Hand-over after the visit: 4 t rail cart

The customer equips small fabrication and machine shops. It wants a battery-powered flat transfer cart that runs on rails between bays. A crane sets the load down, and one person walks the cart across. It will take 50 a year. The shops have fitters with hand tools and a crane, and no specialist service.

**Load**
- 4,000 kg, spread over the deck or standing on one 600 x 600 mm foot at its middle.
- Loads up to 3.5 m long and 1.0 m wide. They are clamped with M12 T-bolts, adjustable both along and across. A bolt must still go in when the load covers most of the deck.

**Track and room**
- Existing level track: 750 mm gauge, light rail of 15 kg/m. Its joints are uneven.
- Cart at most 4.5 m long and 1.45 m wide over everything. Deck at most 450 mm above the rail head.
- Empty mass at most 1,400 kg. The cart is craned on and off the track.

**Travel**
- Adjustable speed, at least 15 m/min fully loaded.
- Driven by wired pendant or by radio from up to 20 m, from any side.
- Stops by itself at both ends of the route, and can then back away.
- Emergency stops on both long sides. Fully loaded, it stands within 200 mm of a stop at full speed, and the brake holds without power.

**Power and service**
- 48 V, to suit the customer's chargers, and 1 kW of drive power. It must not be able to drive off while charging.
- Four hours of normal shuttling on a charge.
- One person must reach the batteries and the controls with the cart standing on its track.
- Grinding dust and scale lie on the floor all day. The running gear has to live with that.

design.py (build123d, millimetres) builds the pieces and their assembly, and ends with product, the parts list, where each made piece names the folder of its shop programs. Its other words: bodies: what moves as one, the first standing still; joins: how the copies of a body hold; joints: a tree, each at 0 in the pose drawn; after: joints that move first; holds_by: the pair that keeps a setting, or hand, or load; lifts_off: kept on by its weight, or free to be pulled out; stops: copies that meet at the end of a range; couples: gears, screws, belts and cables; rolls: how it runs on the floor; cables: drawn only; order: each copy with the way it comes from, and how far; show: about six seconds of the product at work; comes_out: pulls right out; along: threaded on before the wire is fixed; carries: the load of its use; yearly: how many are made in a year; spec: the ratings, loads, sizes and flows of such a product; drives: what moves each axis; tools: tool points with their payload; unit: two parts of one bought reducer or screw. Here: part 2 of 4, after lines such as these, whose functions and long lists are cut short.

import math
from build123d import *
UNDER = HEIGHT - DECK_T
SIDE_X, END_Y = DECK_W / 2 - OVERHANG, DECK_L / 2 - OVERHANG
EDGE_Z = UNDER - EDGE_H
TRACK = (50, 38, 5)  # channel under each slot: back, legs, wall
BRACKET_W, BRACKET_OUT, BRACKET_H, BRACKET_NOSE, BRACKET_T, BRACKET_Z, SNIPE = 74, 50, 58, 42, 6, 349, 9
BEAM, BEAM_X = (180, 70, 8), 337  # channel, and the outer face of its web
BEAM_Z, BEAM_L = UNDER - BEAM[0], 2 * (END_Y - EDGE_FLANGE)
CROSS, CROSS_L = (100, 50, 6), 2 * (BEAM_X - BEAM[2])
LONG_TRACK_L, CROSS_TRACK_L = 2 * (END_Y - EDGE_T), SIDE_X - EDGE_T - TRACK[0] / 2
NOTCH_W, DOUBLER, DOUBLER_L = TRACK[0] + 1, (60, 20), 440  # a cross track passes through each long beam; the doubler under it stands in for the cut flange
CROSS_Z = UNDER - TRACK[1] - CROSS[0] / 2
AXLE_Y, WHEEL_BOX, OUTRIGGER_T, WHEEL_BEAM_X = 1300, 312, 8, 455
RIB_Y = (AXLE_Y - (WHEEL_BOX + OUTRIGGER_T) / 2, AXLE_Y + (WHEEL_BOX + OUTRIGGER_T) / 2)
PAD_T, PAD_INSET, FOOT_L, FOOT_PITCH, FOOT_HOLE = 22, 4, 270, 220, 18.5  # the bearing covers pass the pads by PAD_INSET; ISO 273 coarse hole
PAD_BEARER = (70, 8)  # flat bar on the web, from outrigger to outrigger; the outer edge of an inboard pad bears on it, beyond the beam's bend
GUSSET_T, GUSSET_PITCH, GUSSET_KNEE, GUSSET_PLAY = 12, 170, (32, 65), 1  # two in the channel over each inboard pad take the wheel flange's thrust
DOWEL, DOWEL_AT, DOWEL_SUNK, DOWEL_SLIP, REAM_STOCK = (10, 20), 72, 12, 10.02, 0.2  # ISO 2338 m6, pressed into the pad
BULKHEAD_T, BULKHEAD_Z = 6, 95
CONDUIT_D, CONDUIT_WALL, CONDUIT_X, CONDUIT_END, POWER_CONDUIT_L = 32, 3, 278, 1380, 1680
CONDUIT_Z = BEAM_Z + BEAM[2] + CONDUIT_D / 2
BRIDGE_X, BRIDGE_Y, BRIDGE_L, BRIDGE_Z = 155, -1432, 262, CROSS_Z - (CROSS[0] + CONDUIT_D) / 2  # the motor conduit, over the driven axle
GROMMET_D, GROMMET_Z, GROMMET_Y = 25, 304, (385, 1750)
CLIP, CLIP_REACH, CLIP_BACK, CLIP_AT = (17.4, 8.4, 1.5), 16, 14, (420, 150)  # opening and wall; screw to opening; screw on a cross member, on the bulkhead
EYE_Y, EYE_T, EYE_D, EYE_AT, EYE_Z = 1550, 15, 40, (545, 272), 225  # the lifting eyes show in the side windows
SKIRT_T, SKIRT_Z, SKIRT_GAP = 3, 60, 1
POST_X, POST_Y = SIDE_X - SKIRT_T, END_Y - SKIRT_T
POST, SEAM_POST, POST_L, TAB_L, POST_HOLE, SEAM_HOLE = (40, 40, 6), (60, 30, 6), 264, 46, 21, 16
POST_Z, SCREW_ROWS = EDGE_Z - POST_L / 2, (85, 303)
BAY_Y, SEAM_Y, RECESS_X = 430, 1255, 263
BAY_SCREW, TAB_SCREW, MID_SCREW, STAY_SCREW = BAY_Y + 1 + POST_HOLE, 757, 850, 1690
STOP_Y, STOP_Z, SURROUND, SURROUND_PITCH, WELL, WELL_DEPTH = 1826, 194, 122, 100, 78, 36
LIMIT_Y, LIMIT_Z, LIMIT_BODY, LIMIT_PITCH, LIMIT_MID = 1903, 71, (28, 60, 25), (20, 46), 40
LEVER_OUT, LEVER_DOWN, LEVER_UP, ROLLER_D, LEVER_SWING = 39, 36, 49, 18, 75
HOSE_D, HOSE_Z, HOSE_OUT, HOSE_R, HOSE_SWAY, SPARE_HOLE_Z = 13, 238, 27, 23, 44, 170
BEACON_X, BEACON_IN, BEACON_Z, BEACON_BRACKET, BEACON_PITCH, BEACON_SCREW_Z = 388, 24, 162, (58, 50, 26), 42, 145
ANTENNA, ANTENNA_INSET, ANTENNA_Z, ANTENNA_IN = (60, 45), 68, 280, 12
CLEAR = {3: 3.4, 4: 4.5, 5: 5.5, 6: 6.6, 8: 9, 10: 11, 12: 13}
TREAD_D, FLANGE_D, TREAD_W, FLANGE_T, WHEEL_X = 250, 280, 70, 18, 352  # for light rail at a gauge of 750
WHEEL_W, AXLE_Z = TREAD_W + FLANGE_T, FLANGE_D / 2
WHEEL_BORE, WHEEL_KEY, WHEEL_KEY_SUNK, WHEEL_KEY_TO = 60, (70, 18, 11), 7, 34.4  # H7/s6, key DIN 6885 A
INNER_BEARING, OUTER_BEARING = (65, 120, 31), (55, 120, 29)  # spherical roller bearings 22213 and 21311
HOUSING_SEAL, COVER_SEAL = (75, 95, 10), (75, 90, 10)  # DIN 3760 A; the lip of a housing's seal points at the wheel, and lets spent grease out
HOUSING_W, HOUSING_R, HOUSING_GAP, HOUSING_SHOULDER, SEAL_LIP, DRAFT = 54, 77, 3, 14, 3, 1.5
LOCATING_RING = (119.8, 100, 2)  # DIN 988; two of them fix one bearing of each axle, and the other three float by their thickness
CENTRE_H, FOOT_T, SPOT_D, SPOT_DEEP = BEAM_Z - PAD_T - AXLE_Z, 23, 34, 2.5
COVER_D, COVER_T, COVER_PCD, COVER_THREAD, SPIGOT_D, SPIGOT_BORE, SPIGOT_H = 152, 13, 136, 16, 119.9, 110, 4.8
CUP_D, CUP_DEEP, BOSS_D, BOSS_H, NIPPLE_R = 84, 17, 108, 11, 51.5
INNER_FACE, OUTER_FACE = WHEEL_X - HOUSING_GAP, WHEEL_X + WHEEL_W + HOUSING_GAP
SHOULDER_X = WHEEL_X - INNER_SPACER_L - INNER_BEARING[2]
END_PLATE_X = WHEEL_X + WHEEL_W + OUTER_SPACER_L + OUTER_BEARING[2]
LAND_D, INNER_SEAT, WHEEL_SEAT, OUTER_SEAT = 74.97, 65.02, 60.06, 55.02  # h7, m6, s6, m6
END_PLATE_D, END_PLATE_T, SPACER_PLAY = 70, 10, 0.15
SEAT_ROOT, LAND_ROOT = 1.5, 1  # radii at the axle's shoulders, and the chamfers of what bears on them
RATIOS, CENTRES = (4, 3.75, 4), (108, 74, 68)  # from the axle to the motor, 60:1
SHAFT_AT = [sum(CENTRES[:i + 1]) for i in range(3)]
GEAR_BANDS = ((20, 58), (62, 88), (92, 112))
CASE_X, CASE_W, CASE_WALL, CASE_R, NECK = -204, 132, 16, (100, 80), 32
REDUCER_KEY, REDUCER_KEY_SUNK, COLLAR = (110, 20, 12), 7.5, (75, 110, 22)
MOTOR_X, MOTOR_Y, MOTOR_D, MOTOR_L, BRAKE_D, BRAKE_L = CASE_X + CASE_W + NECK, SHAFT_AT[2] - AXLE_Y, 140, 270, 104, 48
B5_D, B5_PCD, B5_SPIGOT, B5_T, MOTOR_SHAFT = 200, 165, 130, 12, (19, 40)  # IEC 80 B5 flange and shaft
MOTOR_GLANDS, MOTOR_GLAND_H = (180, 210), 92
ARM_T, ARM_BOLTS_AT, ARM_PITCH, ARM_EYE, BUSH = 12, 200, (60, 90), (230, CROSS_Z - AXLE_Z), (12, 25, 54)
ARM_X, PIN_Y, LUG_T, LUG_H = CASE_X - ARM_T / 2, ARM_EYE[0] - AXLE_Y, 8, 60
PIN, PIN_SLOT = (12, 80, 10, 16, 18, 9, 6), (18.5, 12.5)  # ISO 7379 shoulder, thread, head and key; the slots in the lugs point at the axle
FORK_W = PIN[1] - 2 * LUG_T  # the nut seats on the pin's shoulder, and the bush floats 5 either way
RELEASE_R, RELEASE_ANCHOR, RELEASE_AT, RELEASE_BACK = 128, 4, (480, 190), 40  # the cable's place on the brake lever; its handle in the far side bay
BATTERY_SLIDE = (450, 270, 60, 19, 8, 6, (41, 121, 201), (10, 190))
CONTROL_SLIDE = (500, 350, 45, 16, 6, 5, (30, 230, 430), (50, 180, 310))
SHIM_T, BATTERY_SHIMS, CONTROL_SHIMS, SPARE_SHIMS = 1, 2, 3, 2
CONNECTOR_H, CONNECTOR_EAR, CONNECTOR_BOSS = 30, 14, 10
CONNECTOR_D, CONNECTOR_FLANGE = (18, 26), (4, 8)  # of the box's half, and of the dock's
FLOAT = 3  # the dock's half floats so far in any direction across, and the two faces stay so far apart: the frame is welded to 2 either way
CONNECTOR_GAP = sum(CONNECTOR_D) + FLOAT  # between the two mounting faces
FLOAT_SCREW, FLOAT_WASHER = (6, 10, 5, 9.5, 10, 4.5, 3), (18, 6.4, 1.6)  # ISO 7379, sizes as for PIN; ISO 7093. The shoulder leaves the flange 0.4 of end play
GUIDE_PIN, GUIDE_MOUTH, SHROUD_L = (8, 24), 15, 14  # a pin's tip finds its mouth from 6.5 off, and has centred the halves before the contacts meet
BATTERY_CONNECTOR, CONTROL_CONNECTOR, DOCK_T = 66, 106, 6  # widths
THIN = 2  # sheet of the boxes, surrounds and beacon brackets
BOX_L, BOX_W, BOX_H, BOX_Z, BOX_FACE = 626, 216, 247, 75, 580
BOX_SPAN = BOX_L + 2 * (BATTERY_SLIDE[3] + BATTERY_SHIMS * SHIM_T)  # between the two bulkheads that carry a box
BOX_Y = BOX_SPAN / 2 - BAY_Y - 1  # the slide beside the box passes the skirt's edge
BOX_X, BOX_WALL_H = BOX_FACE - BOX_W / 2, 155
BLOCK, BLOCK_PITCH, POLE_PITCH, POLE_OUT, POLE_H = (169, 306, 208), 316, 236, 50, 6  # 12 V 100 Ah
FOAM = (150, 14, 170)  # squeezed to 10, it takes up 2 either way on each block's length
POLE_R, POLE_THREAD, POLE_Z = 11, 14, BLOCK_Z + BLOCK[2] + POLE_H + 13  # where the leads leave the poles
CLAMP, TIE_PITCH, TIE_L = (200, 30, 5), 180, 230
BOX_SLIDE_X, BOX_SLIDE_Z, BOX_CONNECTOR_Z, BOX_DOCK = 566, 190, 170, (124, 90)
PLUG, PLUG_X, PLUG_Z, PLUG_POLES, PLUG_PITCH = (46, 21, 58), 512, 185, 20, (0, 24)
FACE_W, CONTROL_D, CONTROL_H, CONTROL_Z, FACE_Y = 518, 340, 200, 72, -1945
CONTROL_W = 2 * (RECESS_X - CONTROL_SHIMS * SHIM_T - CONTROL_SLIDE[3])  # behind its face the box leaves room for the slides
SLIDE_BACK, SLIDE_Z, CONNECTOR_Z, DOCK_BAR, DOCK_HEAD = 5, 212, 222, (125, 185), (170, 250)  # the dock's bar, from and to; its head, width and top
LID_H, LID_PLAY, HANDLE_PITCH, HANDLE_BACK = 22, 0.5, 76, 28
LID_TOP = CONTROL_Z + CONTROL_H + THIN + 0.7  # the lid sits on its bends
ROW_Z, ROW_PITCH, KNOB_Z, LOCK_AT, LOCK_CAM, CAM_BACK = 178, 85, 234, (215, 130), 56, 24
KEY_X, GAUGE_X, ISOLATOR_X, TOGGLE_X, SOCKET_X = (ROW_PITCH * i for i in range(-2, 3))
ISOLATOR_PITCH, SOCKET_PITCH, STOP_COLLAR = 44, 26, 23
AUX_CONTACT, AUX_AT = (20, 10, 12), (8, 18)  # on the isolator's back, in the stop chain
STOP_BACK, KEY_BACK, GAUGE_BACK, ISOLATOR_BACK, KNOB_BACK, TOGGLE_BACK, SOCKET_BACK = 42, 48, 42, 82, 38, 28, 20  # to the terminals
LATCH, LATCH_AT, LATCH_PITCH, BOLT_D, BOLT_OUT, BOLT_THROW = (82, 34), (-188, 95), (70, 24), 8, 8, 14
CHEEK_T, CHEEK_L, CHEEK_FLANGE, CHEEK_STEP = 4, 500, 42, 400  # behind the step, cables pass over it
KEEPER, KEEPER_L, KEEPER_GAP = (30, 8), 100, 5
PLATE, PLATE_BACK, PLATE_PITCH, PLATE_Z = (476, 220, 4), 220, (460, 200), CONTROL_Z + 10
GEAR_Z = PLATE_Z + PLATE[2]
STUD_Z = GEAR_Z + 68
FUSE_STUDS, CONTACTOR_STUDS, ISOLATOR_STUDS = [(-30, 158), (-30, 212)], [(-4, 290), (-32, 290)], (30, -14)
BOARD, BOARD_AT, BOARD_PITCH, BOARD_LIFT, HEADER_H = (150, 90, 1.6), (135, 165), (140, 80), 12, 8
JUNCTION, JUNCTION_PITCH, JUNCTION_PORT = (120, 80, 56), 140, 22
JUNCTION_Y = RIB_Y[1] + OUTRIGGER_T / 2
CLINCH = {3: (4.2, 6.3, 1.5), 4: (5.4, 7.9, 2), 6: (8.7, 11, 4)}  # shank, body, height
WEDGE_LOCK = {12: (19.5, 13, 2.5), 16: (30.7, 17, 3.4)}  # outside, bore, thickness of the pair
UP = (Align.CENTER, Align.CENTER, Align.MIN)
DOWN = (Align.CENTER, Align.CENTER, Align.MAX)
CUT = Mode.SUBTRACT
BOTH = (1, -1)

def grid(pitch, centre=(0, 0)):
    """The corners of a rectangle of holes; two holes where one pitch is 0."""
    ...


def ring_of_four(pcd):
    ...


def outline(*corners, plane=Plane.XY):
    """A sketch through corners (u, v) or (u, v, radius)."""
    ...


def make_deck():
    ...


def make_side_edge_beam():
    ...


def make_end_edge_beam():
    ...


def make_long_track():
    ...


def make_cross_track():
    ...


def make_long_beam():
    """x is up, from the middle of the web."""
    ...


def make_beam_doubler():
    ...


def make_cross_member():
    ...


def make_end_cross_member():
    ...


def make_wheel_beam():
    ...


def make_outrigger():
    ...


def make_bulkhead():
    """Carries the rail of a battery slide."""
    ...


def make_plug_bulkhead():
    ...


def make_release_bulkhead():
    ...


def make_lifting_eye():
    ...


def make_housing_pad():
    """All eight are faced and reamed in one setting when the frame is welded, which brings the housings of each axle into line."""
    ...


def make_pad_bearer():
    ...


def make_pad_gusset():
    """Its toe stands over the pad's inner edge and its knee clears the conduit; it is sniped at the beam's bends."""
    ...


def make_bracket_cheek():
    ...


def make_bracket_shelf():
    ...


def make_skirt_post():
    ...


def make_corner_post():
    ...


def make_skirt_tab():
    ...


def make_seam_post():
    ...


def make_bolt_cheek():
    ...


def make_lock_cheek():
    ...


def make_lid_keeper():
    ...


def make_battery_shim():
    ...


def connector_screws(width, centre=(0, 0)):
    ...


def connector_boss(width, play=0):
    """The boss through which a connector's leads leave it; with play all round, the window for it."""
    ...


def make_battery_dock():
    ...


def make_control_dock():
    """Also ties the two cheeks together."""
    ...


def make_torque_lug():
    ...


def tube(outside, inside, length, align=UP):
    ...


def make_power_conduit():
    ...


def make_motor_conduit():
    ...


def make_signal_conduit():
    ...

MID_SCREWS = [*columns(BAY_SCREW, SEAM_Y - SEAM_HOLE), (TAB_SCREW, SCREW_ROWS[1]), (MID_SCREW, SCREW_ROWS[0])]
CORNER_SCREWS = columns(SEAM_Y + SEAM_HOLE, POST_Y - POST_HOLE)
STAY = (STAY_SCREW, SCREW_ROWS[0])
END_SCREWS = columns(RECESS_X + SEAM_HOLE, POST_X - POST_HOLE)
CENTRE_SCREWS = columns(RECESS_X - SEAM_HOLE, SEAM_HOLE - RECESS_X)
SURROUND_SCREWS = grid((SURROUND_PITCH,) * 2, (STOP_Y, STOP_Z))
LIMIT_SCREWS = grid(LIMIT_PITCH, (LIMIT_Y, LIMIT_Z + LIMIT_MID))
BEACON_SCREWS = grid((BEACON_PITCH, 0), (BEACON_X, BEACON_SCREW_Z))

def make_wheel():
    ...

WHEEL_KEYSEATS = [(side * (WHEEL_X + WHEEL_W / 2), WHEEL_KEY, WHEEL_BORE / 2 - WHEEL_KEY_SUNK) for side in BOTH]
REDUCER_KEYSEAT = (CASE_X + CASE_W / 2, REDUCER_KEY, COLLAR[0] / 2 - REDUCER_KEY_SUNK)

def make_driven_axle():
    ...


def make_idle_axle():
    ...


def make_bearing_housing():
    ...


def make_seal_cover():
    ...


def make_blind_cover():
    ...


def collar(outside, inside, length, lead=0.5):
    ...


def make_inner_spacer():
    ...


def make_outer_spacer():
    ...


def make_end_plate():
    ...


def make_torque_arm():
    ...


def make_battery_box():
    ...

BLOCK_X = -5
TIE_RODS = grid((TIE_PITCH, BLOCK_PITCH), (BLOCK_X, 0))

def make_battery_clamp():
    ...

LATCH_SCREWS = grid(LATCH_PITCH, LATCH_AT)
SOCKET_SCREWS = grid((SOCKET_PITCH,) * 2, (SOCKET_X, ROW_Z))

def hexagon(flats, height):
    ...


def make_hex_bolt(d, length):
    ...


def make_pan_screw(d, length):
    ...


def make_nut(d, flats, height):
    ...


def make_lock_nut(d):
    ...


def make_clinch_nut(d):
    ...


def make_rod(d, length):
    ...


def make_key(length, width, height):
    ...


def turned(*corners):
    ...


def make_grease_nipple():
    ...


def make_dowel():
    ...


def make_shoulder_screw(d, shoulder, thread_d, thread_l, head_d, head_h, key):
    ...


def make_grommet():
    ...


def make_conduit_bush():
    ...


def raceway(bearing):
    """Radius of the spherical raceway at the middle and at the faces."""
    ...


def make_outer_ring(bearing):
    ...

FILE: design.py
def make_inner_ring(bearing):
    """With its two rows of rollers, each drawn as a ring."""
    sphere, r, w, land = raceway(bearing)[0] - 0.04, bearing[0] / 2, bearing[2], 38
    on_sphere = lambda z: (math.sqrt(sphere ** 2 - (z - w / 2) ** 2), z)
    with BuildPart() as part:
        with BuildSketch(Plane.XZ):
            add(outline((r, SEAT_ROOT), (r + SEAT_ROOT, 0), (land, 0), (land, w), (r + SEAT_ROOT, w), (r, w - SEAT_ROOT)))
            for start, end in ((2, w / 2 - 1.5), (w / 2 + 1.5, w - 2)):
                with BuildLine():
                    Polyline(on_sphere(start), (land, start), (land, end), on_sphere(end))
                    ThreePointArc(on_sphere(end), on_sphere((start + end) / 2), on_sphere(start))
                make_face()
        revolve(axis=Axis.Z)
    return part.part


def make_lip_seal(shaft, outside, width):
    r, rim = shaft / 2, outside / 2
    return turned((r + 1.5, 0), (rim, 0), (rim, width), (rim - 2, width), (rim - 2, 2), (r + 3.5, 2), (r + 3.5, width - 2), (r + 1, width - 2),
                  (r - 0.3, width - 4), (r + 1.5, 3))


def make_set_collar():
    with BuildPart() as part:
        add(collar(COLLAR[1], COLLAR[0], COLLAR[2], 1))
        with Locations(Plane.YZ):
            with Locations((0, COLLAR[2] / 2)):
                Cylinder(12 / 2, COLLAR[1], align=UP, mode=CUT)  # M12
    return part.part


def case_outline(inset):
    lean = math.asin((CASE_R[0] - CASE_R[1]) / SHAFT_AT[2])
    (big, small), s, c = (r - inset for r in CASE_R), math.sin(lean), math.cos(lean)
    with BuildSketch() as sketch:
        Circle(big)
        with Locations((SHAFT_AT[2], 0)):
            Circle(small)
        add(outline((big * s, big * c), (big * s, -big * c), (SHAFT_AT[2] + small * s, -small * c), (SHAFT_AT[2] + small * s, small * c)))
    return sketch.sketch


QUILL_D, JOURNAL_D, INPUT_D, RUNNING = 95, 28, 36, 0.06


def make_reducer_case():
    """x runs from the axle to the motor, z across the cart."""
    with BuildPart() as part:
        extrude(case_outline(0), amount=CASE_W)
        fillet(part.edges().filter_by(Plane.XY), 6)
        with Locations((SHAFT_AT[2], 0, CASE_W)):
            Cylinder(50, NECK, align=UP)
            with Locations((0, 0, NECK)):
                Cylinder(B5_D / 2, B5_T + 2, align=DOWN)
                Cylinder(B5_SPIGOT / 2, 4, align=DOWN, mode=CUT)
                with Locations(*ring_of_four(B5_PCD)):
                    Cylinder(10 / 2, B5_T + 2, align=DOWN, mode=CUT)  # M10
        with Locations(Location((0, CASE_R[0] - 3, CASE_W / 2), (-90, 0, 0))):  # breather
            add(hexagon(19, 16))
        extrude(Plane.XY.offset(CASE_WALL) * case_outline(8), amount=CASE_W - 2 * CASE_WALL, mode=CUT)
        Hole((QUILL_D + RUNNING) / 2)
        with Locations(*[(x, 0, 4) for x in SHAFT_AT]):
            Cylinder((JOURNAL_D + RUNNING) / 2, CASE_W - 8, align=UP, mode=CUT)
        with Locations((SHAFT_AT[2], 0, CASE_W - CASE_WALL)):
            Cylinder((INPUT_D + RUNNING) / 2, CASE_WALL + NECK, align=UP, mode=CUT)
        with Locations(*grid(ARM_PITCH, (ARM_BOLTS_AT, 0))):
            Cylinder(10 / 2, CASE_WALL - 1, align=UP, mode=CUT)  # M10
    return part.part


def gear(stage, wheel):
    """A helical wheel or pinion, drawn to its pitch circle."""
    radius = CENTRES[stage] * (RATIOS[stage] if wheel else 1) / (1 + RATIOS[stage]) - 0.1
    start, end = GEAR_BANDS[stage]
    return turned((0, start), (radius - 1, start), (radius, start + 1), (radius, end - 1), (radius - 1, end), (0, end))


def make_output_gear():
    r, near, far = QUILL_D / 2, CASE_WALL + 0.1, CASE_W - CASE_WALL - 0.1
    with BuildPart() as part:
        add(gear(0, True))
        add(turned((0, -2), (r, -2), (r, near), (r + 5, near), (r + 5, 58), (r, 58), (r, far - 4), (r + 5, far - 4), (r + 5, far), (r, far),
                   (r, CASE_W + 2), (COLLAR[0] / 2 + LAND_ROOT, CASE_W + 2), (COLLAR[0] / 2, CASE_W + 2 - LAND_ROOT), (0, CASE_W + 2 - LAND_ROOT)))
        Hole(COLLAR[0] / 2)
        Box(REDUCER_KEYSEAT[2] + REDUCER_KEY[2] + 0.4, REDUCER_KEY[1], 3 * CASE_W, align=(Align.MIN, Align.CENTER, Align.CENTER), mode=CUT)
    return part.part


def make_countershaft(stage):
    with BuildPart() as part:
        with Locations((0, 0, CASE_W / 2)):
            Cylinder(JOURNAL_D / 2, CASE_W - 8.2)
        add([gear(stage, False), gear(stage + 1, True)])
    return part.part


def make_input_pinion():
    top, hollow = CASE_W + NECK - 5, CASE_W - CASE_WALL - 2
    with BuildPart() as part:
        add(turned((0, 4.1), (JOURNAL_D / 2, 4.1), (JOURNAL_D / 2, CASE_WALL), (11, CASE_WALL), (11, hollow), (INPUT_D / 2, hollow),
                   (INPUT_D / 2, top), (0, top)))
        add(gear(2, False))
        with Locations((0, 0, top)):
            Cylinder(MOTOR_SHAFT[0] / 2 + 0.01, MOTOR_SHAFT[1] - 5, align=DOWN, mode=CUT)
            Box(12.3, 6.02, MOTOR_SHAFT[1] - 5, align=(Align.MIN, Align.CENTER, Align.MAX), mode=CUT)
    return part.part


ROTOR_D, ROTOR_SHAFT = 96, 25


def make_motor_stator():
    r, journal, gap = MOTOR_D / 2, (ROTOR_SHAFT + RUNNING) / 2, ROTOR_D / 2 + 1
    with BuildPart() as part:
        add(turned((journal, -3.5), (B5_SPIGOT / 2 - 0.02, -3.5), (B5_SPIGOT / 2 - 0.02, 0), (B5_D / 2, 0), (B5_D / 2, B5_T), (r, B5_T),
                   (r, MOTOR_L, 8), (journal, MOTOR_L), (journal, MOTOR_L - 16),
                   (r - 7, MOTOR_L - 16), (r - 7, 175), (gap, 175), (gap, 45), (r - 7, 45), (r - 7, 16), (journal, 16)))
        with Locations(*ring_of_four(B5_PCD)):
            Cylinder(12 / 2, B5_T, align=UP, mode=CUT)
        with Locations((0, 0, 222)):  # brushes
            with PolarLocations(31, 4, 45):
                Box(r - 35, 12, 22, align=(Align.MIN, Align.CENTER, Align.CENTER))
        with Locations((0, r - 6, sum(MOTOR_GLANDS) / 2)):  # terminal box
            Box(56, 44, 70, align=(Align.CENTER, Align.MIN, Align.CENTER))
        with Locations(*[Location((-28, MOTOR_GLAND_H, z), (0, -90, 0)) for z in MOTOR_GLANDS]):
            add(hexagon(19, 16))
    return part.part


def make_motor_rotor():
    (d, out), r, tail = MOTOR_SHAFT, ROTOR_SHAFT / 2, MOTOR_L + 16
    with BuildPart() as part:
        add(turned((0, -out), (d / 2, -out), (d / 2, -3.5), (r, -3.5), (r, 16.1), (18, 16.1), (18, 24), (42, 24, 8), (42, 45), (ROTOR_D / 2, 45),
                   (ROTOR_D / 2, 175), (42, 175), (42, 198, 8), (30.5, 198),
                   (30.5, 240), (18, 240), (18, MOTOR_L - 16.1), (r, MOTOR_L - 16.1), (r, tail), (0, tail)))
        with Locations((0, 0, -out + 2)):  # key 6 x 6
            Box(12, 6, 30, align=(Align.MIN, Align.CENTER, Align.MIN))
    return part.part


def make_brake_magnet():
    r = BRAKE_D / 2
    with BuildPart() as part:
        add(turned((r - 8, 0), (r, 0), (r, BRAKE_L, 4), (16, BRAKE_L), (16, 10), (r - 8, 10)))
        with Locations(Location((r - 2, 0, 28), (0, 90, 0))):  # hand release
            add(turned((0, 0), (4, 0), (4, RELEASE_R - r - 8), (7, RELEASE_R - r - 5), (7, RELEASE_R - r + 10, 4), (0, RELEASE_R - r + 10)))
        with Locations((r - 4, 0, 0)):  # the stop of the release cable's sheath
            Box(RELEASE_R - r + 16, 30, RELEASE_ANCHOR, align=(Align.MIN, Align.CENTER, Align.MIN))
        with Locations((RELEASE_R, 0, 0)):
            Hole(3 / 2)
    return part.part


def make_release_handle():
    with BuildPart() as part:
        add(turned((0, -RELEASE_BACK), (4.5, -RELEASE_BACK), (4.5, -18), (6, -18), (6, 0), (10, 0), (10, 6), (4, 6), (4, 38), (0, 38)))
        with Locations(Location((0, 0, 38), (90, 0, 0))):
            Cylinder(8, 70)
    return part.part


def make_brake_disc():
    return tube(BRAKE_D - 20, ROTOR_SHAFT, 9.6)


def make_rubber_bush():
    """Its steel sleeve is 0.08 tight in the arm."""
    bore, rim, end = BUSH[0] / 2 + 0.05, BUSH[1] / 2 + 0.04, BUSH[2] / 2
    return turned((bore, -end), (8, -end), (8, 2 - end), (rim - 0.5, 2 - end), (rim, 4 - end), (rim, end - 4), (rim - 0.5, end - 2), (8, end - 2),
                  (8, end), (bore, end))


# ================================================================ bought: slides; x runs back from the front end, z from the rail's back to the box

PEG_D, PEG_H = 8, 3


def peg_at(slide):
    """A peg on the rail runs in a closed groove of the bar: the stop at both ends of the travel."""
    length, travel, height = slide[:3]
    return length - travel - 20, height / 4


def make_slide_rail(slide):
    length, _, height, thick, web, d, screws, _ = slide
    with BuildPart() as part:
        with BuildSketch(Plane.YZ):
            Rectangle(height, thick - 1.5, align=(Align.CENTER, Align.MIN))
            with Locations((0, web)):
                Rectangle(height - 8, thick - web - 4, align=(Align.CENTER, Align.MIN), mode=CUT)
                Rectangle(height - 16, thick, align=(Align.CENTER, Align.MIN), mode=CUT)
        extrude(amount=length)
        with Locations(*[(back, 0) for back in screws]):
            Hole(d / 2)
        with Locations((*peg_at(slide), web)):
            Cylinder(PEG_D / 2, PEG_H, align=UP)
    return part.part


def make_slide_bar(slide, lever=False):
    """Its balls are not drawn. The lever frees the catch that locks it in and out."""
    length, travel, height, thick, web, d, _, screws = slide
    with BuildPart() as part:
        with BuildSketch(Plane.YZ):
            with Locations((0, web + 0.5)):
                Rectangle(height - 8.1, thick - web - 4.6, align=(Align.CENTER, Align.MIN))
                Rectangle(height - 17, thick - web - 0.5, align=(Align.CENTER, Align.MIN))
        extrude(amount=length)
        with Locations(*[(back, 0) for back in screws]):
            Hole(d / 2)
        with BuildSketch(Plane.XY.offset(web)):
            with Locations((peg_at(slide)[0] + travel / 2, peg_at(slide)[1])):
                RectangleRounded(travel + PEG_D, PEG_D + 1, 2)
        extrude(amount=PEG_H + 0.5, mode=CUT)
        if lever:
            with Locations((0, 0, web + 4)):
                Box(12, 20, 4, align=(Align.MAX, Align.CENTER, Align.CENTER))
    return part.part


# ================================================================ bought: electrics; z points out of the panel that carries them

def make_battery_block():
    with BuildPart() as part:
        Box(BLOCK[0] - 6, BLOCK[1], BLOCK[2], align=UP)
        with Locations((0, 0, BLOCK[2])):
            Box(*BLOCK[:2], 28, align=DOWN)
        fillet(part.edges().filter_by(Plane.XY).group_by(Axis.Z)[0], 3)
        with Locations(*[(x, y, BLOCK[2]) for x, y in grid((0, POLE_PITCH), (POLE_OUT, 0))]):
            Cylinder(9, POLE_H, align=UP)
            with Locations((0, 0, POLE_H)):
                Cylinder(8 / 2, POLE_THREAD, align=DOWN, mode=CUT)  # M8
    return part.part


def make_pole_bolt():
    """With the lead's lug and an insulating cap."""
    return turned((0, -10), (4, -10), (4, 0), (POLE_R, 0), (POLE_R, 20, 3), (0, 20))


def make_pole_fuse():
    with BuildPart() as part:
        Box(2 * POLE_R, 2 * POLE_R, 28, align=UP)
        fillet(part.edges().filter_by(Axis.Z), 3)
        Cylinder(8 / 2, 10, align=DOWN)
    return part.part


def make_foam_pad():
    with BuildPart() as part:
        Box(*FOAM)
    return part.part


def make_plug(fixed):
    """One half of the battery plug: y runs from the mating face to the leads."""
    width, thick, length = PLUG
    with BuildPart() as part:
        Box(width, length, thick, align=(Align.CENTER, Align.MIN, Align.MIN))
        fillet(part.edges().filter_by(Axis.Y), 4)
        with Locations((0, 0, thick / 2)):  # keyed tongue
            Box(width - 10, 24 + fixed, thick - 10, mode=CUT if fixed else Mode.ADD)
        if fixed:
            with Locations(*grid(PLUG_PITCH, (0, length / 2))):
                Hole(CLEAR[4] / 2)
    return part.part


def make_drawer_connector(width, docked, boss=True):
    """One half. The dock's half floats on two shoulder screws, and the other's guide pins find it; without a boss the leads leave at the top."""
    mouth, flange, play = CONNECTOR_D[docked], CONNECTOR_FLANGE[docked], 0.4 * docked
    hole, pin_r, pin_l = FLOAT_SCREW[0] + 2 * FLOAT if docked else CLEAR[4], GUIDE_PIN[0] / 2, GUIDE_PIN[1]
    with BuildPart() as part:
        with BuildSketch():
            RectangleRounded(width + 2 * CONNECTOR_EAR + (22 if docked else 16), CONNECTOR_H, 4)
            with Locations(*connector_screws(width)):
                Circle(hole / 2, mode=CUT)
        extrude(amount=flange)
        with BuildSketch():
            RectangleRounded(width, CONNECTOR_H, 3)
        extrude(amount=mouth)
        if boss:
            with BuildSketch():
                RectangleRounded(*connector_boss(width))
            extrude(amount=-CONNECTOR_BOSS)
        with Locations((0, 0, mouth)):
            Box(width - 36 + play, 16 + play, 2 * SHROUD_L, mode=CUT if docked else Mode.ADD)  # the shroud of the contacts
            with GridLocations(width - GUIDE_MOUTH - 3, 0, 2, 1):
                if docked:
                    add(turned((0, -pin_l), (pin_r + 0.1, -pin_l), (pin_r + 0.1, -4), (GUIDE_MOUTH / 2, 0), (0, 0)), mode=CUT)
                else:
                    add(turned((0, 0), (pin_r, 0), (pin_r, pin_l - 5), (1, pin_l), (0, pin_l)))
    return part.part


def barrel(depth, d=22):
    return [(0, -depth), (d / 2, -depth), (d / 2, 0)]


def make_stop_switch():
    return turned(*barrel(STOP_BACK), (15, 0), (15, 10), (9, 12), (9, STOP_COLLAR), (0, STOP_COLLAR))


def make_stop_button():
    start = STOP_COLLAR
    return turned((0, start), (13, start), (13, start + 3), (20, start + 5), (20, start + 12, 2), (10, start + 13.5), (0, start + 14))


def make_key_switch():
    return turned(*barrel(KEY_BACK), (14.5, 0), (14.5, 4), (12, 6), (12, 14, 2), (0, 14))


def make_keys():
    """The key in its switch, and the spare on the ring."""
    with BuildPart() as part:
        with BuildSketch(Plane.YZ):
            with Locations((0, 14)):
                Rectangle(8, 8, align=(Align.CENTER, Align.MIN))
            with Locations((0, 30), (-36, 34)):
                Circle(10)
            with Locations((-17, 34)):
                Circle(12)
                Circle(10, mode=CUT)
            with Locations((-42, 34)):
                Rectangle(28, 7, align=(Align.MAX, Align.CENTER))
        extrude(amount=1, both=True)
    return part.part


def make_gauge():
    return turned(*barrel(GAUGE_BACK, 52), (30, 0), (30, 8, 3), (23, 8), (23, 5), (24, 5), (24, 3), (0, 3))


def make_gauge_glass():
    return turned((0, 3), (24, 3), (24, 5), (0, 5))


def make_isolator():
    with BuildPart() as part:
        with Locations((0, 0, -THIN)):
            Box(76, 56, 68, align=DOWN)
            fillet(part.edges().filter_by(Axis.Z), 8)
            with GridLocations(ISOLATOR_PITCH, 0, 2, 1):
                Cylinder(5 / 2, 12, align=DOWN, mode=CUT)  # M5
            with Locations(*[(x, 0, THIN - ISOLATOR_BACK) for x in ISOLATOR_STUDS]):
                Cylinder(6, 12, align=UP)
            with Locations((*AUX_AT, THIN - ISOLATOR_BACK)):
                Box(*AUX_CONTACT, align=UP)
        add(turned((0, -THIN), (5, -THIN), (5, 18), (3, 18), (3, 26), (0, 26)))
    return part.part


def make_isolator_knob():
    return turned((3, 18), (12, 18), (14, 28), (20, 31), (20, 39, 2), (10, 40.5), (0, 41), (0, 28), (3, 28))


def make_speed_knob():
    with BuildPart() as part:
        add(turned(*barrel(KNOB_BACK), (17, 0), (17, 6), (14, 8), (13, 25, 3), (0, 25)))
        with Locations((0, 6, 6)):
            Box(5, 26, 20, align=UP)
    return part.part


def make_toggle_switch():
    with BuildPart() as part:
        with Locations((0, 0, 8)):  # bezel
            add(make_nut(20, 30, 6))
        add(turned(*barrel(TOGGLE_BACK), (15, 0), (15, 8), (7, 8), (5, 12), (2, 13), (3, 32, 2), (0, 32)))
    return part.part


def make_pendant_socket():
    with BuildPart() as part:
        with BuildSketch():
            RectangleRounded(SOCKET_PITCH + 8, SOCKET_PITCH + 8, 4)
            with GridLocations(SOCKET_PITCH, SOCKET_PITCH, 2, 2):
                Circle(CLEAR[3] / 2, mode=CUT)
        extrude(amount=2)
        add(turned(*barrel(SOCKET_BACK), (12, 0), (12, 18), (10, 18), (10, 6), (0, 6)))
        with Locations((0, 10, 6)):  # keyed
            Box(3, 4, 11, align=UP)
    return part.part


def make_lock_body():
    return turned((6.03, 2 - CAM_BACK), (11, 2 - CAM_BACK), (11, 0), (15, 0), (15, 4), (13, 6), (13, 16), (6.03, 16))

def make_lock_plug():
    with BuildPart() as part:
        add(turned((0, 1.5 - CAM_BACK), (6, 1.5 - CAM_BACK), (6, 16.1), (11, 16.1), (11, 20, 1), (0, 20)))
        with Locations((0, 0, 1.5 - CAM_BACK)):
            Box(6, 6, 3, align=DOWN)
            Cylinder(4 / 2, 10, align=UP, mode=CUT)  # M4
            Cylinder(4 / 2, 3, align=DOWN, mode=CUT)
    return part.part


def make_lock_cam():
    with BuildPart() as part:
        with BuildSketch():
            SlotCenterPoint(((LOCK_CAM - 9) / 2, 0), (0, 0), 18)
            Rectangle(6, 6, mode=CUT)
        extrude(amount=1.5, both=True)
    return part.part


BOLT_AXIS = Plane(origin=(0, 0, BOLT_OUT), x_dir=(0, 0, 1), z_dir=(1, 0, 0))
BOLT_KNOB = -18


def make_latch_plate():
    with BuildPart() as part:
        with BuildSketch():
            RectangleRounded(*LATCH, 3)
            with GridLocations(*LATCH_PITCH, 2, 2):
                Circle(CLEAR[3] / 2, mode=CUT)
        extrude(amount=2)
        with BuildSketch(*[BOLT_AXIS.offset(x) for x in (BOLT_KNOB - 8, BOLT_KNOB + BOLT_THROW + 8)]):
            Circle(BOLT_D / 2 + 2)
            Rectangle(BOLT_OUT, BOLT_D + 4, align=(Align.MAX, Align.CENTER))
            Circle(BOLT_D / 2 + 0.1, mode=CUT)
        extrude(amount=5, both=True)
    return part.part


def make_latch_bolt():
    tip = -RECESS_X - CHEEK_T - 3 - LATCH_AT[0]
    with BuildPart() as part:
        with Locations(BOLT_AXIS):
            add(turned((0, tip), (BOLT_D / 2 - 1, tip), (BOLT_D / 2, tip + 1), (BOLT_D / 2, 24), (0, 24)))
        with Locations((BOLT_KNOB, 0, BOLT_OUT)):
            add(turned((0, 0), (3, 0), (3, 10), (5, 11), (5, 17, 3), (0, 17)))
    return part.part


def make_lid_handle():
    with BuildPart() as part:
        with GridLocations(HANDLE_PITCH, 0, 2, 1):
            Cylinder(4, 12, align=UP)
            Cylinder(4 / 2, 10, align=UP, mode=CUT)  # M4
        with BuildSketch(Plane.XY.offset(12)):
            RectangleRounded(HANDLE_PITCH + 14, 12, 3)
        extrude(amount=4)
    return part.part


def switchgear(unit, studs=()):
    """A cased unit on a foot 3 mm thick, with its power studs."""
    (x0, y0), size, pitch = unit
    with BuildPart() as part:
        Box(*size, align=UP)
        fillet(part.edges().filter_by(Axis.Z), 4)
        with BuildSketch():
            RectangleRounded(max(size[0], pitch[0] + 14), max(size[1], pitch[1] + 14), 4)
            with Locations(*grid(pitch)):
                Circle(CLEAR[4] / 2, mode=CUT)
        extrude(amount=3)
        for x, y in studs:
            with Locations((x - x0, y - y0, size[2])):
                Cylinder(6, STUD_Z - GEAR_Z - size[2] + 6, align=UP)
    return part.part


def make_antenna():
    """A dome; the panel that carries it is its ground plane."""
    r, height = ANTENNA[0] / 2, ANTENNA[1]
    return turned(*barrel(ANTENNA_IN, 12), (r, 0), (r, 6), (r - 6, height, 10), (0, height))


def make_junction_box():
    width, height, depth = JUNCTION
    with BuildPart() as part:
        Box(*JUNCTION, align=UP)
        fillet(part.edges().filter_by(Axis.Z), 5)
        Box(JUNCTION_PITCH + 16, 20, 3, align=UP)
        with GridLocations(JUNCTION_PITCH, 0, 2, 1):
            Hole(CLEAR[5] / 2)
        ports = [Location((side * width / 2, i * JUNCTION_PORT, depth - 14), (0, side * 90, 0)) for side in BOTH for i in (-1, 0, 1)]
        with Locations(*ports, *[Location((i * 2 * JUNCTION_PORT, -height / 2, depth - 14), (90, 0, 0)) for i in (-1, 0, 1)]):
            add(hexagon(15, 4))
    return part.part


def make_beacon_base():
    return turned((0, -12), (6, -12), (6, 0), (20, 0), (20, 9), (0, 9))


def make_beacon_lens():
    return turned((20, 9), (19, 36, 4), (0, 36), (0, 34), (17, 34), (18, 9))


LIMIT_TOP = LIMIT_MID + LIMIT_BODY[1] / 2


def make_limit_switch():
    """The origin is on the panel, on the lever's axis; y is up."""
    width, length, depth = LIMIT_BODY
    with BuildPart() as part:
        with Locations((0, LIMIT_MID)):
            Box(*LIMIT_BODY, align=UP)
            fillet(part.edges().filter_by(Axis.Z), 3)
            with Locations((0, 0, depth)):  # cover
                Box(width - 6, LIMIT_PITCH[1] - 12, 3, align=UP)
            with GridLocations(*LIMIT_PITCH, 2, 2):
                Hole(CLEAR[4] / 2)
        Box(width - 4, 24, depth, align=UP)
        Cylinder(8, LEVER_OUT - 5, align=UP)
        with Locations((0, 0, 8)):
            Cylinder(3.53, LEVER_OUT, align=UP, mode=CUT)
        with Locations(Location((0, LIMIT_TOP, depth / 2), (-90, 0, 0))):  # conduit gland
            add(make_nut(HOSE_D, 18, 10))
    return part.part


def make_limit_lever():
    with BuildPart() as part:
        add(turned((0, 8.1), (3.5, 8.1), (3.5, LEVER_OUT - 4.9), (7, LEVER_OUT - 4.9), (7, LEVER_OUT + 5), (3, LEVER_OUT + 7), (0, LEVER_OUT + 7)))
        with BuildSketch(Plane.XY.offset(LEVER_OUT)):
            with Locations((0, (LEVER_UP - LEVER_DOWN - 5) / 2)):
                RectangleRounded(12, LEVER_UP + LEVER_DOWN + 5, 3)
            with Locations((0, LEVER_UP / 2 + 2)):
                SlotOverall(LEVER_UP - 14, 5, rotation=90, mode=CUT)
        extrude(amount=3)
        with Locations((0, -LEVER_DOWN, LEVER_OUT + 3)):
            Cylinder(3, 8, align=UP)
    return part.part


def hose_corners():
    """The conduit's way from the skirt to the switch: (out from the skirt, z)."""
    land, foot = LIMIT_BODY[2] / 2, LIMIT_Z + LIMIT_TOP
    return [(-10, HOSE_Z), (HOSE_OUT, HOSE_Z), (HOSE_OUT, foot + HOSE_SWAY + 6), (land, foot + 18), (land, foot)]


def make_hose():
    with BuildPart() as part:
        with BuildLine() as path:
            FilletPolyline(*[(out, z - HOSE_Z) for out, z in hose_corners()], radius=HOSE_R)
        with BuildSketch(Plane.YZ.offset(hose_corners()[0][0])):
            Circle(HOSE_D / 2)
            Circle(HOSE_D / 2 - 1.5, mode=CUT)
        sweep(path=path.wire())
    return part.part


# ================================================================ places

X, Y, Z = Vector(1, 0, 0), Vector(0, 1, 0), Vector(0, 0, 1)
CORNERS = [(1, -1), (-1, -1), (1, 1), (-1, 1)]  # side and end, the driven wheels first; the far side and end follow the near ones
FACES = [(-Y, END_Y), (Y, END_Y), (X, SIDE_X), (-X, SIDE_X)]


def at(origin, x=X, y=Y):
    """A place, by where the piece's x and y axes point."""
    return Location(Plane(origin, x_dir=x, z_dir=x.cross(y)))


def facing(origin, out):
    """A place on an upright face: z points out of it, y up."""
    return at(origin, Z.cross(out), Z)


def on_axle(x, end, out=1):
    """z points along the axle, x along the cart."""
    return facing((x, end * AXLE_Y, AXLE_Z), X * out)


def on_side(side, end, y, z, out=0):
    return facing((side * (SIDE_X + out), end * y, z), X * side)


def on_end(side, end, x, z, out=0):
    return facing((side * x, end * (END_Y + out), z), Y * end)


def on_face(x, z, out=0):
    return facing((x, FACE_Y - out, z), -Y)


def behind_face(x, z):
    return facing((x, FACE_Y + THIN, z), Y)


def on_plate(x, back, up=0):
    return Location((x, FACE_Y + back, GEAR_Z + up))


def side_skirt(side, end, datum):
    return at((side * (SIDE_X - SKIRT_T / 2), end * datum, SKIRT_Z), Y * end, Z)


def end_skirt(side, end, datum):
    return at((side * datum, end * (END_Y - SKIRT_T / 2), SKIRT_Z), X * side, Z)


def rib(side, y):
    return at((side * BEAM_X, y, UNDER), X * side, Z)


def side_post(side, end, screw, z=POST_Z):
    return at((side * POST_X, end * (screw - POST_HOLE), z), Y * end, X * -side)


HOUSINGS = [on_axle(side * x, end, side * out) for side, end in CORNERS for x, out in ((INNER_FACE, -1), (OUTER_FACE, 1))]
COVERS = [place * Pos(0, 0, HOUSING_W) for place in HOUSINGS]
LOCATING_RINGS = [HOUSINGS[h] * Pos(0, 0, HOUSING_SHOULDER + i * (LOCATING_RING[2] + INNER_BEARING[2])) for h in (0, 4) for i in (0, 1)]
SOLES = [place * Location((0, CENTRE_H, HOUSING_W / 2), (-90, 0, 0)) for place in HOUSINGS]
GUSSETS = [rib(side, end * AXLE_Y + i * GUSSET_PITCH / 2) for side, end in CORNERS for i in BOTH]
BEARERS = [at((side * (BEAM_X + PAD_BEARER[1] / 2), end * AXLE_Y, BEAM_Z + PAD_BEARER[0] / 2), Z, X) for side, end in CORNERS]
FOOT_BOLTS = [place * Location((x, CENTRE_H - FOOT_T, HOUSING_W / 2), (90, 0, 0)) for place in HOUSINGS for x, _ in grid((FOOT_PITCH, 0))]
END_BOLTS = [on_axle(side * (END_PLATE_X + END_PLATE_T), end, side) for side, end in CORNERS]
INNER_BEARINGS = [on_axle(side * SHOULDER_X, end, side) for side, end in CORNERS]
OUTER_BEARINGS = [on_axle(side * END_PLATE_X, end, -side) for side, end in CORNERS]
CASE, MOTOR = on_axle(CASE_X, -1), facing((MOTOR_X, MOTOR_Y, AXLE_Z), X)
BOXES = [Rot(0, 0, turn) * Pos(BOX_X, BOX_Y, BOX_Z) for turn in (0, 180)]
POLES = [Pos(BLOCK_X + POLE_OUT, (i * BLOCK_PITCH + j * POLE_PITCH) / 2, THIN + BLOCK[2] + POLE_H) for i in BOTH for j in BOTH]  # plus first
BEACONS = [(1, -1), (-1, 1)]
LIMITS = [on_side(1, end, LIMIT_Y, LIMIT_Z) for end in (-1, 1)]
ANTENNAS = [on_side(-1, -1, END_Y - ANTENNA_INSET, ANTENNA_Z), on_end(1, 1, SIDE_X - ANTENNA_INSET, ANTENNA_Z)]
STOPS = [on_side(side, end, STOP_Y, STOP_Z, THIN - WELL_DEPTH) for side, end in CORNERS]
JUNCTIONS = [facing((0, end * JUNCTION_Y, CROSS_Z), Y * end) for end in (-1, 1)]
PLUG_PLACE = facing((PLUG_X, BAY_Y + 1, PLUG_Z), -Y)
BACK_Y = FACE_Y + CONTROL_D
CONDUITS = [(CONDUIT_X, -CONDUIT_END, CONDUIT_Z, POWER_CONDUIT_L), (-CONDUIT_X, -CONDUIT_END, CONDUIT_Z, 2 * CONDUIT_END),
            (BRIDGE_X, BRIDGE_Y, BRIDGE_Z, BRIDGE_L)]
GROMMETS = [*((side, end * GROMMET_Y[1]) for side, end in CORNERS), (1, GROMMET_Y[0])]
CONDUIT_MOUTHS = [(x, y + along, z, end) for x, y, z, length in CONDUITS for along, end in ((0, -1), (length, 1))]
SKIRT_SCREWS = ([on_side(side, end, y, z) for side, end in CORNERS for y, z in MID_SCREWS + CORNER_SCREWS] + [on_side(1, 1, *STAY)]
                + [on_end(side, end, x, z) for side, end in CORNERS for x, z in END_SCREWS] + [on_end(1, 1, x, z) for x, z in CENTRE_SCREWS])
CROSS_Y = RIB_Y[0] - OUTRIGGER_T / 2
CROSS_STATIONS = [*((y, end) for end in (-1, 1) for y in (CROSS_Y, (CROSS_Y + BAY_Y) / 2, BAY_Y)), (-CROSS[1] / 2, 1)]
SEAM_POSTS = ([at((side * POST_X, end * SEAM_Y, POST_Z), Y, X * -side) for side, end in CORNERS]
              + [at((side * RECESS_X, POST_Y, POST_Z), X, -Y) for side in BOTH])
KEEPERS = [facing((side * (RECESS_X - KEEPER[0] / 2), BACK_Y - KEEPER_L / 2, LID_TOP + KEEPER_GAP + KEEPER[1] / 2), Y) for side in BOTH]
BAY_RIB_Y, BOX_RIB_Y = BAY_Y + 1 + BULKHEAD_T / 2, BOX_Y + (BOX_SPAN + BULKHEAD_T) / 2
RELEASE = facing((-RELEASE_AT[0], -BAY_Y - 1, RELEASE_AT[1]), Y)
BOX_SLIDES = [box * at((BOX_SLIDE_X - BOX_X, end * (BOX_L / 2 + BATTERY_SLIDE[3]), BOX_SLIDE_Z - BOX_Z), -X, Z * -end) for box in BOXES for end in (-1, 1)]
CONTROL_SLIDES = [at((side * (CONTROL_W / 2 + CONTROL_SLIDE[3]), FACE_Y + SLIDE_BACK, SLIDE_Z), Y, Z * -side) for side in BOTH]
BOX_CONNECTORS = [facing((side * (BOX_X - BOX_W / 2), 0, BOX_CONNECTOR_Z), X * -side) for side in BOTH]
BOX_DOCKS = [facing((side * (BOX_X - BOX_W / 2 - CONNECTOR_GAP), 0, BOX_CONNECTOR_Z), X * side) for side in BOTH]
DRAWER_CONNECTOR, DRAWER_DOCK = facing((0, BACK_Y, CONNECTOR_Z), Y), facing((0, BACK_Y + CONNECTOR_GAP, CONNECTOR_Z), -Y)
MOVING_HALVES = [*((place, BATTERY_CONNECTOR) for place in BOX_CONNECTORS), (DRAWER_CONNECTOR, CONTROL_CONNECTOR)]
FLOATING_HALVES = [*((place, BATTERY_CONNECTOR) for place in BOX_DOCKS), (DRAWER_DOCK, CONTROL_CONNECTOR)]
FLOAT_SCREWS = [place * Pos(x, y, FLOAT_SCREW[1]) for place, width in FLOATING_HALVES for x, y in connector_screws(width)]
CLIPS = [*(at((0, end * (y + CLIP_BACK), CROSS_Z - CROSS[0] / 2), Y * end, X * end) for y, end in (CROSS_STATIONS[-1], CROSS_STATIONS[1])),
         at((0, JUNCTION_Y - CLIP_BACK, CROSS_Z - CROSS[0] / 2), -Y, -X), facing((CLIP_AT[0], BAY_Y + 1, CLIP_AT[1]), -Y) * Rot(0, 0, 180)]
DRIVE_BOLTS = ([MOTOR * Pos(x, y, B5_T) for x, y in ring_of_four(B5_PCD)]
               + [CASE * Location((x, y, -ARM_T), (180, 0, 0)) for x, y in grid(ARM_PITCH, (ARM_BOLTS_AT, 0))])
LONG_SCREWS = [on_side(1, end, y, z, LIMIT_BODY[2]) for end in (-1, 1) for y, z in LIMIT_SCREWS]
PANEL_NUTS = ([place * Location((0, 0, -THIN), (180, 0, 0)) for place in STOPS]
              + [behind_face(KEY_X, ROW_Z), behind_face(ISOLATOR_X, KNOB_Z), behind_face(*LOCK_AT), behind_face(TOGGLE_X, ROW_Z)])
FITTING_SCREWS = ([on_side(side, end, y, z, THIN) for side, end in CORNERS for y, z in SURROUND_SCREWS]
                  + [on_end(side, end, x, z, THIN) for side, end in BEACONS for x, z in BEACON_SCREWS])
FITTING_NUTS = [place * Location((0, 0, -grip - SKIRT_T), (180, 0, 0))
                for places, grip in ((FITTING_SCREWS, THIN), (LONG_SCREWS, LIMIT_BODY[2])) for place in places]
THIN_NUTS = ([at((side * BEACON_X, end * (END_Y - BEACON_IN), BEACON_Z - THIN), -X) for side, end in BEACONS]
             + [place * Location((0, 0, -SKIRT_T), (180, 0, 0)) for place in ANTENNAS] + [RELEASE * Location((0, 0, -BULKHEAD_T), (180, 0, 0))])
SMALL_SCREWS = ([on_face(x, z, 2) for x, z in LATCH_SCREWS + SOCKET_SCREWS]
                + [on_plate(x, back, BOARD_LIFT - PLATE[2] + BOARD[2]) for x, back in grid(BOARD_PITCH, BOARD_AT)])


def shims(slides, count, wall):
    """Those behind the rails, then the spare ones on the far side of the wall."""
    return ([place * Pos(0, 0, -i * SHIM_T) for place in slides for i in range(count)]
            + [place * Pos(0, 0, -wall - (count + i) * SHIM_T) for place in slides for i in range(SPARE_SHIMS)])


def rail_screws(slides, slide, count, wall):
    grip = wall + (count + SPARE_SHIMS) * SHIM_T
    return [place * Location((back, 0, -grip), (180, 0, 0)) for place in slides for back in slide[6]]


def bar_screws(slides, slide):
    return [place * Pos(back, 0, slide[3] + THIN) for place in slides for back in slide[7]]


def each(piece, places):
    return [place * piece for place in places]


if __name__ == "__main__":
    assembly = Compound(children=[
        Pos(0, 0, UNDER) * make_deck(),  # Deck-1
        at((0, 0, UNDER - TRACK[1]), X, Z) * make_long_track(),  # Long track-1
        *each(make_cross_track(), [at((side * (TRACK[0] + CROSS_TRACK_L) / 2, 0, UNDER - TRACK[1]), Y, Z) for side in BOTH]),  # Cross track
        *each(make_cross_member(), [at((0, end * y, CROSS_Z), Z, Y * end) for y, end in CROSS_STATIONS]),  # Cross member
        *each(make_end_cross_member(), [at((0, end * JUNCTION_Y, CROSS_Z), Z, Y * -end) for end in (-1, 1)]),  # End cross member
        *each(make_long_beam(), [at((side * BEAM_X, 0, BEAM_Z + BEAM[0] / 2), Z, X * -side) for side in BOTH]),  # Long beam
        *each(make_pad_gusset(), GUSSETS),  # Pad gusset
        *each(make_pad_bearer(), BEARERS),  # Pad bearer
        *each(make_beam_doubler(), [facing((side * (BEAM_X + DOUBLER[0] / 2), 0, UNDER - TRACK[1] - DOUBLER[1] / 2), Y) for side in BOTH]),  # Beam doubler
        facing((CONDUIT_X, -CONDUIT_END, CONDUIT_Z), Y) * make_power_conduit(),  # Power conduit-1
        facing((-CONDUIT_X, -CONDUIT_END, CONDUIT_Z), Y) * make_signal_conduit(),  # Signal conduit-1
        facing((BRIDGE_X, BRIDGE_Y, BRIDGE_Z), Y) * make_motor_conduit(),  # Motor conduit-1
        *each(make_outrigger(), [rib(side, end * y) for side, end in CORNERS for y in RIB_Y]),  # Outrigger
        *each(make_wheel_beam(), [at((side * WHEEL_BEAM_X, end * AXLE_Y, BEAM_Z + BEAM[0] / 2), Z, X * side) for side, end in CORNERS]),  # Wheel beam
        *each(make_bulkhead(), [rib(side, side * y) for side in BOTH for y in (-BAY_RIB_Y, BOX_RIB_Y)]),  # Bulkhead
        rib(1, BAY_RIB_Y) * make_plug_bulkhead(),  # Plug bulkhead-1
        rib(-1, -BAY_RIB_Y) * make_release_bulkhead(),  # Release bulkhead-1
        *each(make_lifting_eye(), [rib(side, end * EYE_Y) for side, end in CORNERS]),  # Lifting eye
        *each(make_housing_pad(), SOLES),  # Housing pad
        *each(make_dowel(), [place * Pos(DOWEL_AT, 0, DOWEL_SUNK - DOWEL[1]) for place in SOLES]),  # Housing dowel
        *each(make_torque_lug(), [facing((ARM_X + side * (FORK_W + LUG_T) / 2, PIN_Y, CROSS_Z), X) for side in BOTH]),  # Torque lug
        *each(make_battery_dock(), BOX_DOCKS),  # Battery dock
        *each(make_end_edge_beam(), [at(out * reach + Z * EDGE_Z, Z.cross(out), -out) for out, reach in FACES[:2]]),  # End edge beam
        *each(make_side_edge_beam(), [at(out * reach + Z * EDGE_Z, Z.cross(out), -out) for out, reach in FACES[2:]]),  # Side edge beam
        *each(make_bracket_shelf(), [at(out * reach + Z * BRACKET_Z, out.cross(Z), out) for out, reach in FACES]),  # Bracket shelf
        *each(make_bracket_cheek(), [at(out * reach + Z * BRACKET_Z + out.cross(Z) * side * (BRACKET_W - BRACKET_T) / 2, out, Z) for out, reach in FACES for side in BOTH]),  # Bracket cheek
        *each(make_corner_post(), [at((side * POST_X, end * POST_Y, POST_Z), X * -side, Y * -end) for side, end in CORNERS]),  # Corner post
        *each(make_skirt_post(), [*(side_post(side, end, y) for side, end in CORNERS for y in (BAY_SCREW, MID_SCREW)), side_post(1, 1, STAY_SCREW)]),  # Skirt post
        *each(make_skirt_tab(), [side_post(side, end, TAB_SCREW, SCREW_ROWS[1]) for side, end in CORNERS]),  # Skirt tab
        *each(make_seam_post(), SEAM_POSTS),  # Seam post
        at((RECESS_X, -POST_Y, POST_Z)) * make_lock_cheek(),  # Lock cheek-1
        at((-RECESS_X, -POST_Y, POST_Z), -X) * make_bolt_cheek(),  # Bolt cheek-1
        *each(make_clinch_nut(6), [facing((side * (RECESS_X + SEAM_HOLE), CHEEK_T - POST_Y, z), Y) for side in BOTH for z in SCREW_ROWS]),  # Cheek nut
        *each(make_lid_keeper(), KEEPERS),  # Lid keeper
        DRAWER_DOCK * make_control_dock(),  # Control dock-1
        *each(make_grommet(), [facing((side * (BEAM_X - BEAM[2] / 2), y, GROMMET_Z), X * -side) for side, y in GROMMETS]),  # Grommet
        *each(make_conduit_bush(), [facing((x, y, z), Y * end) for x, y, z, end in CONDUIT_MOUTHS]),  # Conduit bush

        on_axle(0, -1) * make_driven_axle(),  # Driven axle-1
        on_axle(0, 1) * make_idle_axle(),  # Idle axle-1
        *each(make_wheel(), [at((side * WHEEL_X, end * AXLE_Y, AXLE_Z), Y, Z * side) for side, end in CORNERS]),  # Wheel
        *each(make_key(*WHEEL_KEY), [facing((x, end * AXLE_Y + floor, AXLE_Z), Y) for end in (-1, 1) for x, _, floor in WHEEL_KEYSEATS]),  # Wheel key
        *each(make_bearing_housing(), HOUSINGS),  # Bearing housing
        *each(tube(*LOCATING_RING), LOCATING_RINGS),  # Locating ring
        *each(make_lip_seal(*HOUSING_SEAL), [place * Location((0, 0, SEAL_LIP + HOUSING_SEAL[2]), (180, 0, 0)) for place in HOUSINGS]),  # Housing seal
        *each(make_seal_cover(), COVERS[0::2]),  # Seal cover
        *each(make_blind_cover(), COVERS[1::2]),  # Blind cover
        *each(make_lip_seal(*COVER_SEAL), [place * Location((0, 0, COVER_SEAL[2]), (180, 0, 0)) for place in COVERS[0::2]]),  # Cover seal
        *each(make_hex_bolt(8, 25), [place * Pos(x, y, COVER_T) for place in COVERS for x, y in ring_of_four(COVER_PCD)]),  # Cover bolt
        *each(make_grease_nipple(), [place * Pos(r, 0, z) for place, (r, z) in zip(COVERS, [(NIPPLE_R, COVER_T), (0, COVER_T + BOSS_H)] * 4)]),  # Grease nipple
        *each(make_inner_ring(INNER_BEARING), INNER_BEARINGS),  # Inboard inner ring
        *each(make_outer_ring(INNER_BEARING), INNER_BEARINGS),  # Inboard outer ring
        *each(make_inner_ring(OUTER_BEARING), OUTER_BEARINGS),  # Outboard inner ring
        *each(make_outer_ring(OUTER_BEARING), OUTER_BEARINGS),  # Outboard outer ring
        *each(make_inner_spacer(), [on_axle(side * WHEEL_X, end, -side) for side, end in CORNERS]),  # Inner spacer
        *each(make_outer_spacer(), [on_axle(side * (WHEEL_X + WHEEL_W), end, side) for side, end in CORNERS]),  # Outer spacer
        *each(make_end_plate(), [on_axle(side * END_PLATE_X, end, side) for side, end in CORNERS]),  # End plate
        *each(tube(*WEDGE_LOCK[12]), END_BOLTS),  # End washer
        *each(make_hex_bolt(12, 30), [place * Pos(0, 0, WEDGE_LOCK[12][2]) for place in END_BOLTS]),  # End bolt
        *each(tube(*WEDGE_LOCK[16]), FOOT_BOLTS),  # Foot washer
        *each(make_hex_bolt(16, 45), [place * Pos(0, 0, WEDGE_LOCK[16][2]) for place in FOOT_BOLTS]),  # Foot bolt

        facing((REDUCER_KEYSEAT[0], REDUCER_KEYSEAT[2] - AXLE_Y, AXLE_Z), Y) * make_key(*REDUCER_KEY),  # Reducer key-1
        CASE * make_reducer_case(),  # Reducer case-1
        CASE * make_output_gear(),  # Output gear-1
        CASE * Pos(SHAFT_AT[0], 0) * make_countershaft(0),  # Slow countershaft-1
        CASE * Pos(SHAFT_AT[1], 0) * make_countershaft(1),  # Fast countershaft-1
        CASE * Pos(SHAFT_AT[2], 0) * make_input_pinion(),  # Input pinion-1
        on_axle(CASE_X - 2, -1, -1) * make_set_collar(),  # Set collar-1
        facing((CASE_X - 2 - COLLAR[2] / 2, -AXLE_Y - LAND_D / 2 - 16, AXLE_Z), -Y) * make_rod(12, 16),  # Set screw-1
        MOTOR * make_motor_stator(),  # Motor stator-1
        MOTOR * make_motor_rotor(),  # Motor rotor-1
        MOTOR * Pos(0, 0, MOTOR_L) * make_brake_magnet(),  # Brake magnet-1
        MOTOR * Pos(0, 0, MOTOR_L + 0.2) * make_brake_disc(),  # Brake disc-1
        *each(make_hex_bolt(10, 25), DRIVE_BOLTS),  # Drive bolt
        on_axle(ARM_X, -1) * make_torque_arm(),  # Torque arm-1
        facing((ARM_X, PIN_Y, CROSS_Z), X) * make_rubber_bush(),  # Rubber bush-1
        facing((ARM_X + FORK_W / 2 + LUG_T, PIN_Y, CROSS_Z), X) * make_shoulder_screw(*PIN),  # Torque pin-1

        facing((ARM_X + FORK_W / 2 + LUG_T - PIN[1], PIN_Y, CROSS_Z), -X) * make_lock_nut(PIN[2]),  # Lock nut-1
        RELEASE * make_release_handle(),  # Release handle-1

        *each(make_battery_box(), BOXES),  # Battery box
        *each(make_clinch_nut(6), [box * Location((x, y, 0), (180, 0, 0)) for box in BOXES for x, y in TIE_RODS]),  # Battery box nut
        *each(make_battery_block(), [box * Pos(x, y, THIN) for box in BOXES for x, y in grid((0, BLOCK_PITCH), (BLOCK_X, 0))]),  # Battery
        *each(make_foam_pad(), [box * Pos(BLOCK_X, 0, BLOCK[2] / 2 - 10) for box in BOXES]),  # Foam pad
        *each(make_pole_fuse(), [box * POLES[0] for box in BOXES]),  # Battery fuse
        *each(make_pole_bolt(), [box * place for box in BOXES for place in POLES[1:]]),  # Pole bolt
        *each(make_rod(6, TIE_L), [box * Pos(x, y, TIE_L - CLINCH[6][2]) for box in BOXES for x, y in TIE_RODS]),  # Tie rod
        *each(make_battery_clamp(), [box * Pos(x, y, THIN + BLOCK[2]) for box in BOXES for x, y in grid((0, BLOCK_PITCH), (BLOCK_X, 0))]),  # Battery clamp
        *each(make_lock_nut(6), [box * Pos(x, y, THIN + BLOCK[2] + CLAMP[2]) for box in BOXES for x, y in TIE_RODS]),  # Tie nut
        *each(make_slide_rail(BATTERY_SLIDE), BOX_SLIDES),  # Battery slide rail
        *each(make_slide_bar(BATTERY_SLIDE, lever=True), BOX_SLIDES),  # Battery slide bar
        *each(make_battery_shim(), shims(BOX_SLIDES, BATTERY_SHIMS, BULKHEAD_T)),  # Battery shim
        *each(make_hex_bolt(6, 16), rail_screws(BOX_SLIDES, BATTERY_SLIDE, BATTERY_SHIMS, BULKHEAD_T)),  # Battery rail bolt
        *each(make_pan_screw(6, 10), bar_screws(BOX_SLIDES, BATTERY_SLIDE)),  # Battery bar screw
        *each(make_drawer_connector(BATTERY_CONNECTOR, False, boss=False), BOX_CONNECTORS),  # Battery box connector
        *each(make_drawer_connector(BATTERY_CONNECTOR, True), BOX_DOCKS),  # Battery dock connector
        PLUG_PLACE * make_plug(True),  # Battery socket-1
        PLUG_PLACE * Rot(0, 0, 180) * make_plug(False),  # Battery plug-1
